**Kick-off: white 384-well flat-bottom culture plate with lid**

Assay laboratories need a disposable plate for luminescence work on suspension cells and biochemical samples. Signals are weak and are read from above, so each well should return as much light as possible and pass little to its neighbours. Cells need not attach to the surface. We plan 1,000,000 lidded plates a year. This is a cheap consumable, so cost per plate matters more than anything except fit.

**It must fit existing equipment (ANSI/SLAS 1 to 4)**
- Footprint 127.76 x 85.48 mm, height without lid 14.35 mm, both ±0.25 mm.
- Flange 2.41 mm high with a ledge of at least 1.27 mm. One raised section is allowed midway along each long side.
- Body above the flange 122.5 to 124.5 x 80.5 to 82.3 mm.
- 24 x 16 wells at 4.5 mm, A1 centred 12.13 and 8.99 mm from the edges.

**Use**
- Working fill up to 80 µL; at least 120 µL to the brim.
- The lid lets gas through, draws no liquid from well to well during incubation, and lets staff see the wells. It lifts off with under 1 N and fits only one way round.
- At least 6 mm of the lidded plate's side stays free above the bench for fingers and jaws.
- Robots squeeze the plate with up to 26 N and the lid with up to 15 N.
- Fifty filled, lidded plates stack in a magazine 900 mm high. Open plates also stack, with nothing touching the well mouths.
- Filled and lidded, it survives 1000 g in a flat centrifuge carrier.
- Plate and lid together weigh no more than 95 g.

**Environment**
From -20 °C in a freezer to 50 °C in an incubator; water, buffers, media and an ethanol wipe. Supplied sterile, used once.

---

**What the standard leaves open**

The standard fixes the outside and the well grid. I can choose the well's shape, what lies between the wells and the flange, and the lid. Three loads matter:
- Spinning: 82 g of plate and lid plus 384 x 80 µL = 31 g of liquid weigh about 1,110 N at 1000 g.
- Stacking: 49 plates at 1.1 N each put 54 N on the lowest lid.
- Gripping: 26 N on the flange.

**Getting 120 µL into a 4.5 mm pitch**

Separate cups hanging from a deck would have even walls. With 0.7 mm walls and 0.8 mm of tool steel between cups, the mouth is only 2.3 mm wide, and 2.3² x 11.6 gives 61 µL. Neighbouring wells therefore share walls. Round wells of 3.63 mm would hold about 107 µL, so the wells are square, with R0.4 corners to limit wicking.

The depth follows from the height: 14.35 less a 1.3 mm floor and 1.45 mm of clearance underneath leaves 11.6 mm. With 1 degree of draft, the well narrows from 3.63 mm to 3.23 mm and holds 135 µL. Two degrees would release more easily, but capacity drops just below 120 µL and the walls grow to 1.7 mm at the floor, which slows cooling. At 1 degree they run from 0.87 to 1.27 mm. Where they cross they reach 2.1 mm, and I accept that thick spot.

**White all through, in one piece**

A clear base bonded under a white frame would allow reading from below, which nobody asks for, and it adds a joint that can leak. One moulding in medical polystyrene with about 5% titanium dioxide gives reflecting walls and floors with no seam. Polystyrene bears water, media and an ethanol wipe, shrinks little and is cheap. It doesn't bear an autoclave, so the plate is sterilised by radiation in its pack. The surface stays untreated.

**A hollow frame for the centrifuge**

Filling the space between well block and outer wall would add about 20 g, taking the product to 102 g, and would leave a slow-cooling mass. I core it from below, leaving a 1.2 mm deck and an outer wall of about the same thickness.

The deck alone can't hold the block. Block and liquid are about 84 g, or 820 N at 1000 g. Spread over the block's 363 mm perimeter, that is 2.3 N/mm. At the ends the foot's rim stands 8.0 mm outside the block. If the foot slides freely, the deck sees 6 x 2.3 x 8.0 / 1.2² = 77 MPa, above the roughly 45 MPa polystyrene bears.

So 20 ribs cross the channel, seven on each long side and three at each end, each in line with a wall between wells. At an end, three ribs share 72.7 mm of the block's edge, or 56 N each: 6 x 56 x 8.0 / (0.7 x 11.7²) = 28 MPa in the rib alone. The deck takes part of this, and I estimate 22 MPa at the lower edges, still to be tested. The ribs are about 0.7 mm thick at the tip and 0.9 mm at the deck, and blend into block and wall at R0.5.

**A foot that grips and stacks**

The ledge is about 1.9 mm wide. Midway along each long side the flange rises to 5.5 mm over 24 mm, giving jaws a taller face. The middle rib runs out to it. If that rib's outer part, 0.7 mm thick and 3.1 mm high, took all 26 N, it would see 12 MPa.

The plate stands on a 1.5 mm rim round a recess 1.21 mm deep. On an open plate, the recess slips over the deck below. The step and the ribs land on that deck outside the wells. The block's underside sits 0.24 mm higher than the step, so it clears the mouths.

**A lid that rests beside the wells**

A flat ceiling lying on the deck would wick liquid between wells and shut out gas. Instead, ten ribs 0.4 mm high land on the deck outside the wells. Gas passes up the side gap and between the ribs.

The skirt must clear the body and stay over the 1.9 mm ledge. A 1.2 mm wall and 0.4 mm of nominal play leave 0.3 mm inside the footprint. With the draft of both pieces, the real gap is 0.5 mm a side. The skirt ends 7.85 mm above the bench, clear of the raised flange.

Plate and lid share one cut corner at A1, 6 mm along each side of the plate's body. Turned round, the lid's cut corner lands on a full corner and the lid rides high. The lid is clear polystyrene, so the wells can be seen.

**Keeping fifty plates in a column**

A smooth lid would let the next plate slide. A ridge 1 mm high fits inside the foot above, or inside another lid's skirt, with 0.3 mm a side. Its crest is rounded R0.5 to lead the foot in. Its outer root stays square, because a blend there would be a ramp for a sliding foot.

The foot bears on the lid's shoulder over a width of 0.86 mm, about 2.1 mm outside the line of the ribs. Bending at the ribs is 54 x 2.1 / (60 x 1.2² / 6) = 8 MPa. The load lies outside the ribs, so it doesn't press the ceiling down onto the wells.

**Two tools for a million plates**

Thermoforming is cheap, but sheet can't be drawn 11.6 mm deep into 3.6 mm wells with shared solid walls. Both pieces are injection moulded.

The plate's tool has 384 polished cores and no slides. The plate shrinks onto the cores, so a frame strips it by the ledge and the deck's edge. Outside faces have 1 degree of draft, the recess and pockets 0.5. Shrinkage of 0.5% is 0.64 mm over the length, more than the tolerance, so it is cut into the tool. The gate feeds the middle of the underside, at a crossing of walls, so the thick section packs first. Its scar is drilled back into a 3.5 mm dimple.

The lid has an even 1.2 mm wall and is gated at the rim in the middle of one end, away from the window and the gripped sides.

**From press to pack**

There are no bought parts in the product. Mould both pieces and cool them flat, drill back the plate's gate, blow off dust and inspect. Stand the plate on its foot, match the cut corners and lower the lid. Seal in a peel pack and irradiate.

**Check against the brief**

- Footprint, height, flange and well grid: met at nominal size; moulded tolerance to be tested. Ledge: met, 1.86 mm at its top.
- Body: met, 123.96 x 81.68 mm at the flange and 123.5 x 81.3 mm at the deck.
- Capacity: met, 135 µL.
- Light return and crosstalk: to be tested.
- Gas exchange: to be tested.
- No liquid drawn across in incubation: 0.4 mm gap; to be tested.
- View of the wells: met, clear window.
- Lid force: met, 0.17 N. One way round: met.
- Free side: met, 7.85 mm.
- Plate grip: 12 MPa with the jaws on the middle ribs; other jaw positions to be tested.
- Lid grip: to be tested. I estimate that 15 N bends the skirt by 0.37 mm of its 0.5 mm play, which leaves little if the lid sits off centre: beyond 0.13 mm the skirt touches the body. If it then drags the plate along, the skirt must be made stiffer.
- Fifty in the magazine: met, 799 mm high and about 8 MPa in the lowest lid.
- Open stacking: met at nominal size, 0.24 mm clear; flatness of moulded plates to be tested.
- 1000 g: to be tested.
- Mass: met, 82 g.
- Temperature and fluids: suited to polystyrene; to be tested on moulded plates.
- Sterility: to be tested after irradiation.
- Yearly volume: suits moulding; tool output to be tested. Cost: not costed; material, press time and both tools must be priced before release.

Weak spots remain. By a flat-plate estimate, the window sags about 0.007 mm under its own weight, so its 0.4 mm gap closes at just under 60 g and the ceiling touches the mouths during a spin. This stays open: we must ask the buyer whether such contact is allowed. If not, the window needs small feet that land where the well walls cross. A lid pushed sideways stands 0.2 mm outside the foot. Each plate in a stack can shift, so the magazine's guides must keep the column straight and still clear the lids; their inner size has yet to come from the buyer. A foot pushed against the ridge keeps only 0.56 mm of seat on the far side.

design.py (build123d, millimetres) builds the pieces and their assembly, and ends with product, the parts list, where each made piece names the folder of its shop programs. Its other words: bodies: what moves as one, the first standing still; joints: a tree, each at 0 in the pose drawn; loose: taken away before the rest moves; stops: copies that meet at the end of a range; order: each copy with the way it comes from, and how far; show: about six seconds of the product at work; carries: the load of its use; yearly: how many are made in a year; spec: the ratings, loads, sizes and flows of such a product.

FILE: design.py
from math import radians, sqrt, tan

from build123d import *


# Plate
LENGTH, WIDTH, FOOT_R = 127.76, 85.48, 2.0  # footprint, ANSI/SLAS 1
HEIGHT = 14.35  # ANSI/SLAS 2
FLANGE_H, LEDGE = 2.41, 1.9  # short flange, ANSI/SLAS 3
RAISED_L, RAISED_H, RAISED_R = 24.0, 5.5, 0.6  # flange interruption, ANSI/SLAS 3
BODY_L, BODY_W, BODY_R = LENGTH - 2 * LEDGE, WIDTH - 2 * LEDGE, 1.5
CORNER_CUT = 6.0  # marks well A1 and keys the lid
WALL = 1.2  # outer wall, deck and ledge
FOOT_W = 1.5  # the rim on which the plate stands and stacks
DRAFT, RIB_DRAFT = 1.0, 0.5  # outside, and in the recess and pockets underneath
EDGE_R = 0.3
LEAD_IN = 0.5  # round on the deck's edge and on the lid's ridge: it guides a lid or a foot home
STEP = FLANGE_H - WALL  # depth of the stacking recess

# Wells
COLUMNS, ROWS, PITCH = 24, 16, 4.5  # ANSI/SLAS 4: centred, A1 lies 12.13 and 8.99 from the edges
WELL_W, WELL_R = 3.63, 0.4  # width at the mouth
WELL_DEPTH, WELL_DRAFT = 11.6, 1.0  # holds 135 microlitres, between walls of 0.87 to 1.27
FLOOR = 1.3  # thickness
UNDERSIDE = HEIGHT - WELL_DEPTH - FLOOR
BLOCK_WALL = 0.8  # round the outer wells
BLOCK_L = (COLUMNS - 1) * PITCH + WELL_W + 2 * BLOCK_WALL
BLOCK_W = (ROWS - 1) * PITCH + WELL_W + 2 * BLOCK_WALL
DIMPLE_D, DIMPLE_ANGLE = 3.5, 118  # sinks the gate's scar, under the crossing of walls in the middle
DIMPLE_H = DIMPLE_D / 2 / tan(radians(DIMPLE_ANGLE / 2))

# Ribs between the well block and the outer wall, each in line with a wall between wells
RIB_T, RIB_R = 0.7, 0.5  # at the tip, and the blend into block and wall
RAMP_OUT, RAMP_ANGLE = 2.5, 80.0  # their lower edges rise from the foot's step to the block's underside
SIDE_RIBS, SIDE_RIB_PITCH = 7, 3 * PITCH
END_RIBS, END_RIB_PITCH = 3, 4 * PITCH

# Lid
SKIRT_DROP, LID_R = 6.5, 2.0  # SBS lid: 7.85 of the plate stays free for fingers or jaws
LID_WALL = 1.2
LID_PLAY = 0.4  # a side, over the body
RIDGE_W, RIDGE_H, RIDGE_R = 0.8, 1.0, 1.3  # goes into the foot of the next plate, or the skirt of the next lid
STACK_PLAY = 0.3  # a side, round the ridge
VENT = 0.4  # between the well mouths and the ceiling
REST_L, REST_W = 6.0, 0.7  # ribs on which the lid rests
REST_INSET = 1.3  # from the body's outline, over the outer wall
SIDE_RESTS, SIDE_REST_PITCH = 3, 50.0
END_RESTS, END_REST_PITCH = 2, 60.0
BLEND_R = 0.2  # on the shoulder's edge, the ridge and the ribs
RIDGE_OUT = LEDGE - FOOT_W - STACK_PLAY  # beyond the body's outline
CEILING = SKIRT_DROP + VENT
SHOULDER = CEILING + LID_WALL
LID_H = SHOULDER + RIDGE_H
LID_LIFT = 40.0


def outline(grow, radius=0):
    """The body's plan with its cut corner, grown by so much on every side, and rounded if a radius is given."""
    with BuildSketch(mode=Mode.PRIVATE) as plan:
        Rectangle(BODY_L + 2 * grow, BODY_W + 2 * grow)
        a1 = plan.vertices().group_by(Axis.X)[0].sort_by(Axis.Y)[-1]
        chamfer(a1, CORNER_CUT + grow * (2 - sqrt(2)))
        if radius:
            fillet(plan.vertices(), radius)
    return plan.sketch


def level(builder, z):
    """The edges that lie flat at that height."""
    return builder.edges().filter_by(lambda edge: all(abs(v.Z - z) < 0.001 for v in edge.vertices()))


def make_well():
    """The room in one well, from its mouth at the deck down to its flat floor."""
    mouth = -Plane.XY.offset(HEIGHT)
    with BuildPart(mode=Mode.PRIVATE) as well:
        with BuildSketch(mouth):
            Rectangle(WELL_W, WELL_W)
        extrude(amount=WELL_DEPTH)
        draft(well.faces().filter_by(Plane.XY, reverse=True), mouth, WELL_DRAFT)
        fillet(well.edges().filter_by(Plane.XY, reverse=True), WELL_R)
    return well.part


def make_pockets(plan, depth):
    """The rooms under the plate that the well block and the ribs leave of this plan."""
    with BuildPart(mode=Mode.PRIVATE) as pockets:
        with BuildSketch():
            add(plan)
            RectangleRounded(BLOCK_L, BLOCK_W, WELL_R + BLOCK_WALL, mode=Mode.SUBTRACT)
            with GridLocations(SIDE_RIB_PITCH, 0, SIDE_RIBS, 1):
                Rectangle(RIB_T, WIDTH, mode=Mode.SUBTRACT)
            with GridLocations(0, END_RIB_PITCH, 1, END_RIBS):
                Rectangle(LENGTH, RIB_T, mode=Mode.SUBTRACT)
        extrude(amount=depth, taper=RIB_DRAFT)
        fillet(pockets.edges() - level(pockets, 0) - level(pockets, depth), RIB_R)
        fillet(level(pockets, depth), EDGE_R)
    return pockets.part


def make_plate():
    with BuildPart() as plate:
        # Flange, which rises midway along both long sides
        with BuildSketch():
            RectangleRounded(LENGTH, WIDTH, FOOT_R)
        extrude(amount=FLANGE_H, taper=DRAFT)
        with BuildSketch():
            Rectangle(RAISED_L, WIDTH)
        extrude(amount=RAISED_H, taper=DRAFT)
        fillet(plate.edges(Select.LAST).filter_by(Axis.Y).filter_by_position(Axis.Z, FLANGE_H, RAISED_H), RAISED_R)
        fillet(level(plate, RAISED_H).filter_by(Axis.X), EDGE_R)

        # Body and deck
        with BuildSketch(Plane.XY.offset(FLANGE_H)):
            add(outline(0, BODY_R))
        extrude(amount=HEIGHT - FLANGE_H, taper=DRAFT)
        fillet(level(plate, HEIGHT), LEAD_IN)
        fillet(level(plate, RAISED_H).filter_by(Axis.X).sort_by(Axis.Y)[1:-1], EDGE_R)

        # Stacking recess in the foot; the well block with its gate dimple hangs higher, clear of what lies below
        with BuildSketch():
            RectangleRounded(LENGTH - 2 * FOOT_W, WIDTH - 2 * FOOT_W, FOOT_R - FOOT_W)
        extrude(amount=STEP, taper=RIB_DRAFT, mode=Mode.SUBTRACT)
        fillet(level(plate, STEP), EDGE_R)
        with BuildSketch(Plane.XY.offset(STEP)):
            Rectangle(BLOCK_L + 2 * RAMP_OUT, BLOCK_W + 2 * RAMP_OUT)
        extrude(amount=UNDERSIDE - STEP, taper=RAMP_ANGLE, mode=Mode.SUBTRACT)
        with Locations((0, 0, UNDERSIDE + DIMPLE_H / 2)):
            Cone(DIMPLE_D / 2, 0, DIMPLE_H, mode=Mode.SUBTRACT)

        # Hollow frame and raised flange. The ribs carry the block in a centrifuge, back the flange
        # against a gripper and stand on an open plate below
        add(make_pockets(outline(-WALL), HEIGHT - WALL), mode=Mode.SUBTRACT)
        with BuildSketch(mode=Mode.PRIVATE) as raised:
            Rectangle(RAISED_L - 2 * WALL, WIDTH - 2 * FOOT_W)
        add(make_pockets(raised.sketch, RAISED_H - WALL), mode=Mode.SUBTRACT)

        # Wells
        with GridLocations(PITCH, PITCH, COLUMNS, ROWS):
            add(make_well(), mode=Mode.SUBTRACT)
    return plate.part


def make_lid():
    with BuildPart() as lid:
        # Window and skirt
        with BuildSketch():
            add(outline(LID_PLAY + LID_WALL, LID_R))
        extrude(amount=SHOULDER, taper=DRAFT)
        with BuildSketch():
            add(outline(LID_PLAY, LID_R - LID_WALL))
        extrude(amount=CEILING, taper=DRAFT, mode=Mode.SUBTRACT)
        fillet(level(lid, CEILING), EDGE_R)
        fillet(level(lid, SHOULDER), BLEND_R)

        # Stacking ridge. Its outer root is left square, so that a sliding foot meets a wall and no ramp
        with BuildSketch(Plane.XY.offset(SHOULDER)):
            add(outline(RIDGE_OUT, RIDGE_R))
        extrude(amount=RIDGE_H, taper=DRAFT)
        fillet(level(lid, LID_H), LEAD_IN)
        with BuildSketch(Plane.XY.offset(SHOULDER)):
            add(outline(RIDGE_OUT - RIDGE_W, RIDGE_R - RIDGE_W))
        extrude(amount=RIDGE_H, mode=Mode.SUBTRACT)
        draft(lid.faces(Select.LAST).filter_by(Plane.XY, reverse=True), Plane.XY.offset(LID_H), DRAFT)
        window = lid.faces().filter_by(Plane.XY).sort_by(SortBy.AREA)[-2:].sort_by(Axis.Z)[-1]
        fillet(window.edges() + lid.faces().sort_by(Axis.Z)[-1].inner_wires()[0].edges(), BLEND_R)

        # Ribs that rest on the deck and leave a way for gas between them
        with BuildSketch(-Plane.XY.offset(CEILING)):
            with GridLocations(SIDE_REST_PITCH, BODY_W - 2 * REST_INSET, SIDE_RESTS, 2):
                SlotOverall(REST_L, REST_W)
            with GridLocations(BODY_L - 2 * REST_INSET, END_REST_PITCH, 2, END_RESTS):
                SlotOverall(REST_L, REST_W, rotation=90)
        extrude(amount=VENT, taper=DRAFT)
        fillet(lid.edges(Select.LAST).group_by(Axis.Z)[-1], BLEND_R)
    return lid.part


if __name__ == "__main__":
    plate, lid = make_plate(), make_lid()
    assembly = Compound(children=[
        Location((0, 0, 0)) * plate,  # Plate-1
        Location((0, 0, HEIGHT - SKIRT_DROP)) * lid,  # Lid-1
    ])

LID_N, WHOLE_N = 0.17, 0.8  # weight of the lid, and of plate and lid
FILL_N = 0.3  # 80 microlitres in every well
GRIP_N = 26  # a robot gripper's hardest squeeze
STACK = 50  # plates in a handler's magazine
lid_grip = [0, -BODY_W / 2 - LID_PLAY - LID_WALL, HEIGHT - SKIRT_DROP / 2]
plate_grip = [0, -WIDTH / 2, RAISED_H / 2]

product = {
    "name": "White 384-well flat-bottom culture plate with lid",  # sold non-treated: no plasma step follows the moulding
    "yearly": 1000000,
    "pieces": {
        "Plate": {"folder": "plate", "material": "PS medical", "finish": "white plastic"},  # with about 5% titanium dioxide
        "Lid": {"folder": "lid", "material": "PS medical", "finish": "clear"},
    },
    "bodies": {"plate": ["Plate-1"], "lid": ["Lid-1"]},
    "joints": [{"name": "lift", "type": "slide", "on": "plate", "moves": "lid", "at": [0, 0, HEIGHT],
                "axis": [0, 0, 1], "range": [0, LID_LIFT], "loose": True}],  # the lid is free once its skirt is clear
    "stops": [{"joint": "lift", "at": 0, "between": ["Lid-1", "Plate-1"]}],
    "order": [{"put": ["Plate-1"]}, {"put": ["Lid-1"], "from": [0, 0, 1], "travel": 2 * LID_H}],
    "show": [{"move": {"lift": LID_LIFT}, "seconds": 3}, {"move": {"lift": 0}, "seconds": 3}],
    "carries": [{"on": ["Lid-1"], "newtons": round((STACK - 1) * (WHOLE_N + FILL_N))}],  # the stack bears on the lid's shoulder only
    "spec": {
        "size": [LENGTH, WIDTH, HEIGHT - SKIRT_DROP + LID_H],
        "grams": 82,
        "mates": [["Plate-1", "SBS plate"], ["Plate-1", "SBS top"], ["Plate-1", "wells 384"], ["Lid-1", "SBS lid"]],
        "wetted": ["Plate-1", "Lid-1"],
        "meets": ["water", "ethanol"],
        "range_c": [-20, 50],
        "rcf": 1000,  # filled and lidded, standing on its foot in a flat carrier
        "loads": [{"on": "Plate-1", "newtons": GRIP_N, "way": [0, 1, 0], "at": plate_grip}],  # one jaw of the two
        "acts": [
            {"act": "plate grip", "mate": "plate gripper", "grip": "Plate-1", "at": plate_grip,
             "by": ["jaw squeeze on the flange"], "curve": [[0, 0], [0.1, 10], [0.2, 15]], "source": "usual values"},
            {"act": "plate in nest", "mate": "SBS nest", "grip": "Plate-1", "at": plate_grip,
             "by": ["the nest's spring on the flange"], "curve": [[0, 0], [1, 4], [FLANGE_H, 2]], "source": "usual values"},
            {"act": "plate lid off", "joint": "lift", "from": 0, "to": LID_LIFT, "grip": "Lid-1", "at": lid_grip,
             "hold": "Plate-1", "curve": [[0, LID_N], [LID_LIFT, LID_N]], "source": "worked"},
            {"act": "tip into well", "mate": "tip 10", "hold": "Plate-1", "grip": "Plate-1",
             "at": [-(COLUMNS - 1) * PITCH / 2, (ROWS - 1) * PITCH / 2, HEIGHT],
             "by": ["the well's floor stops the tip"], "curve": [[0, 0], [WELL_DEPTH - 0.1, 0], [WELL_DEPTH, 1]], "source": "usual values"},
            {"act": "plate lid on", "joint": "lift", "from": LID_LIFT, "to": 0, "grip": "Lid-1", "at": lid_grip,
             "hold": "Plate-1", "curve": [[LID_LIFT, -LID_N], [0, -LID_N]], "source": "worked"},
            {"act": "lift", "mate": "SBS lid", "grip": "Plate-1", "at": plate_grip,
             "curve": [[0, WHOLE_N], [LID_LIFT, WHOLE_N]], "source": "worked"},  # off a stack
        ],
    },
}
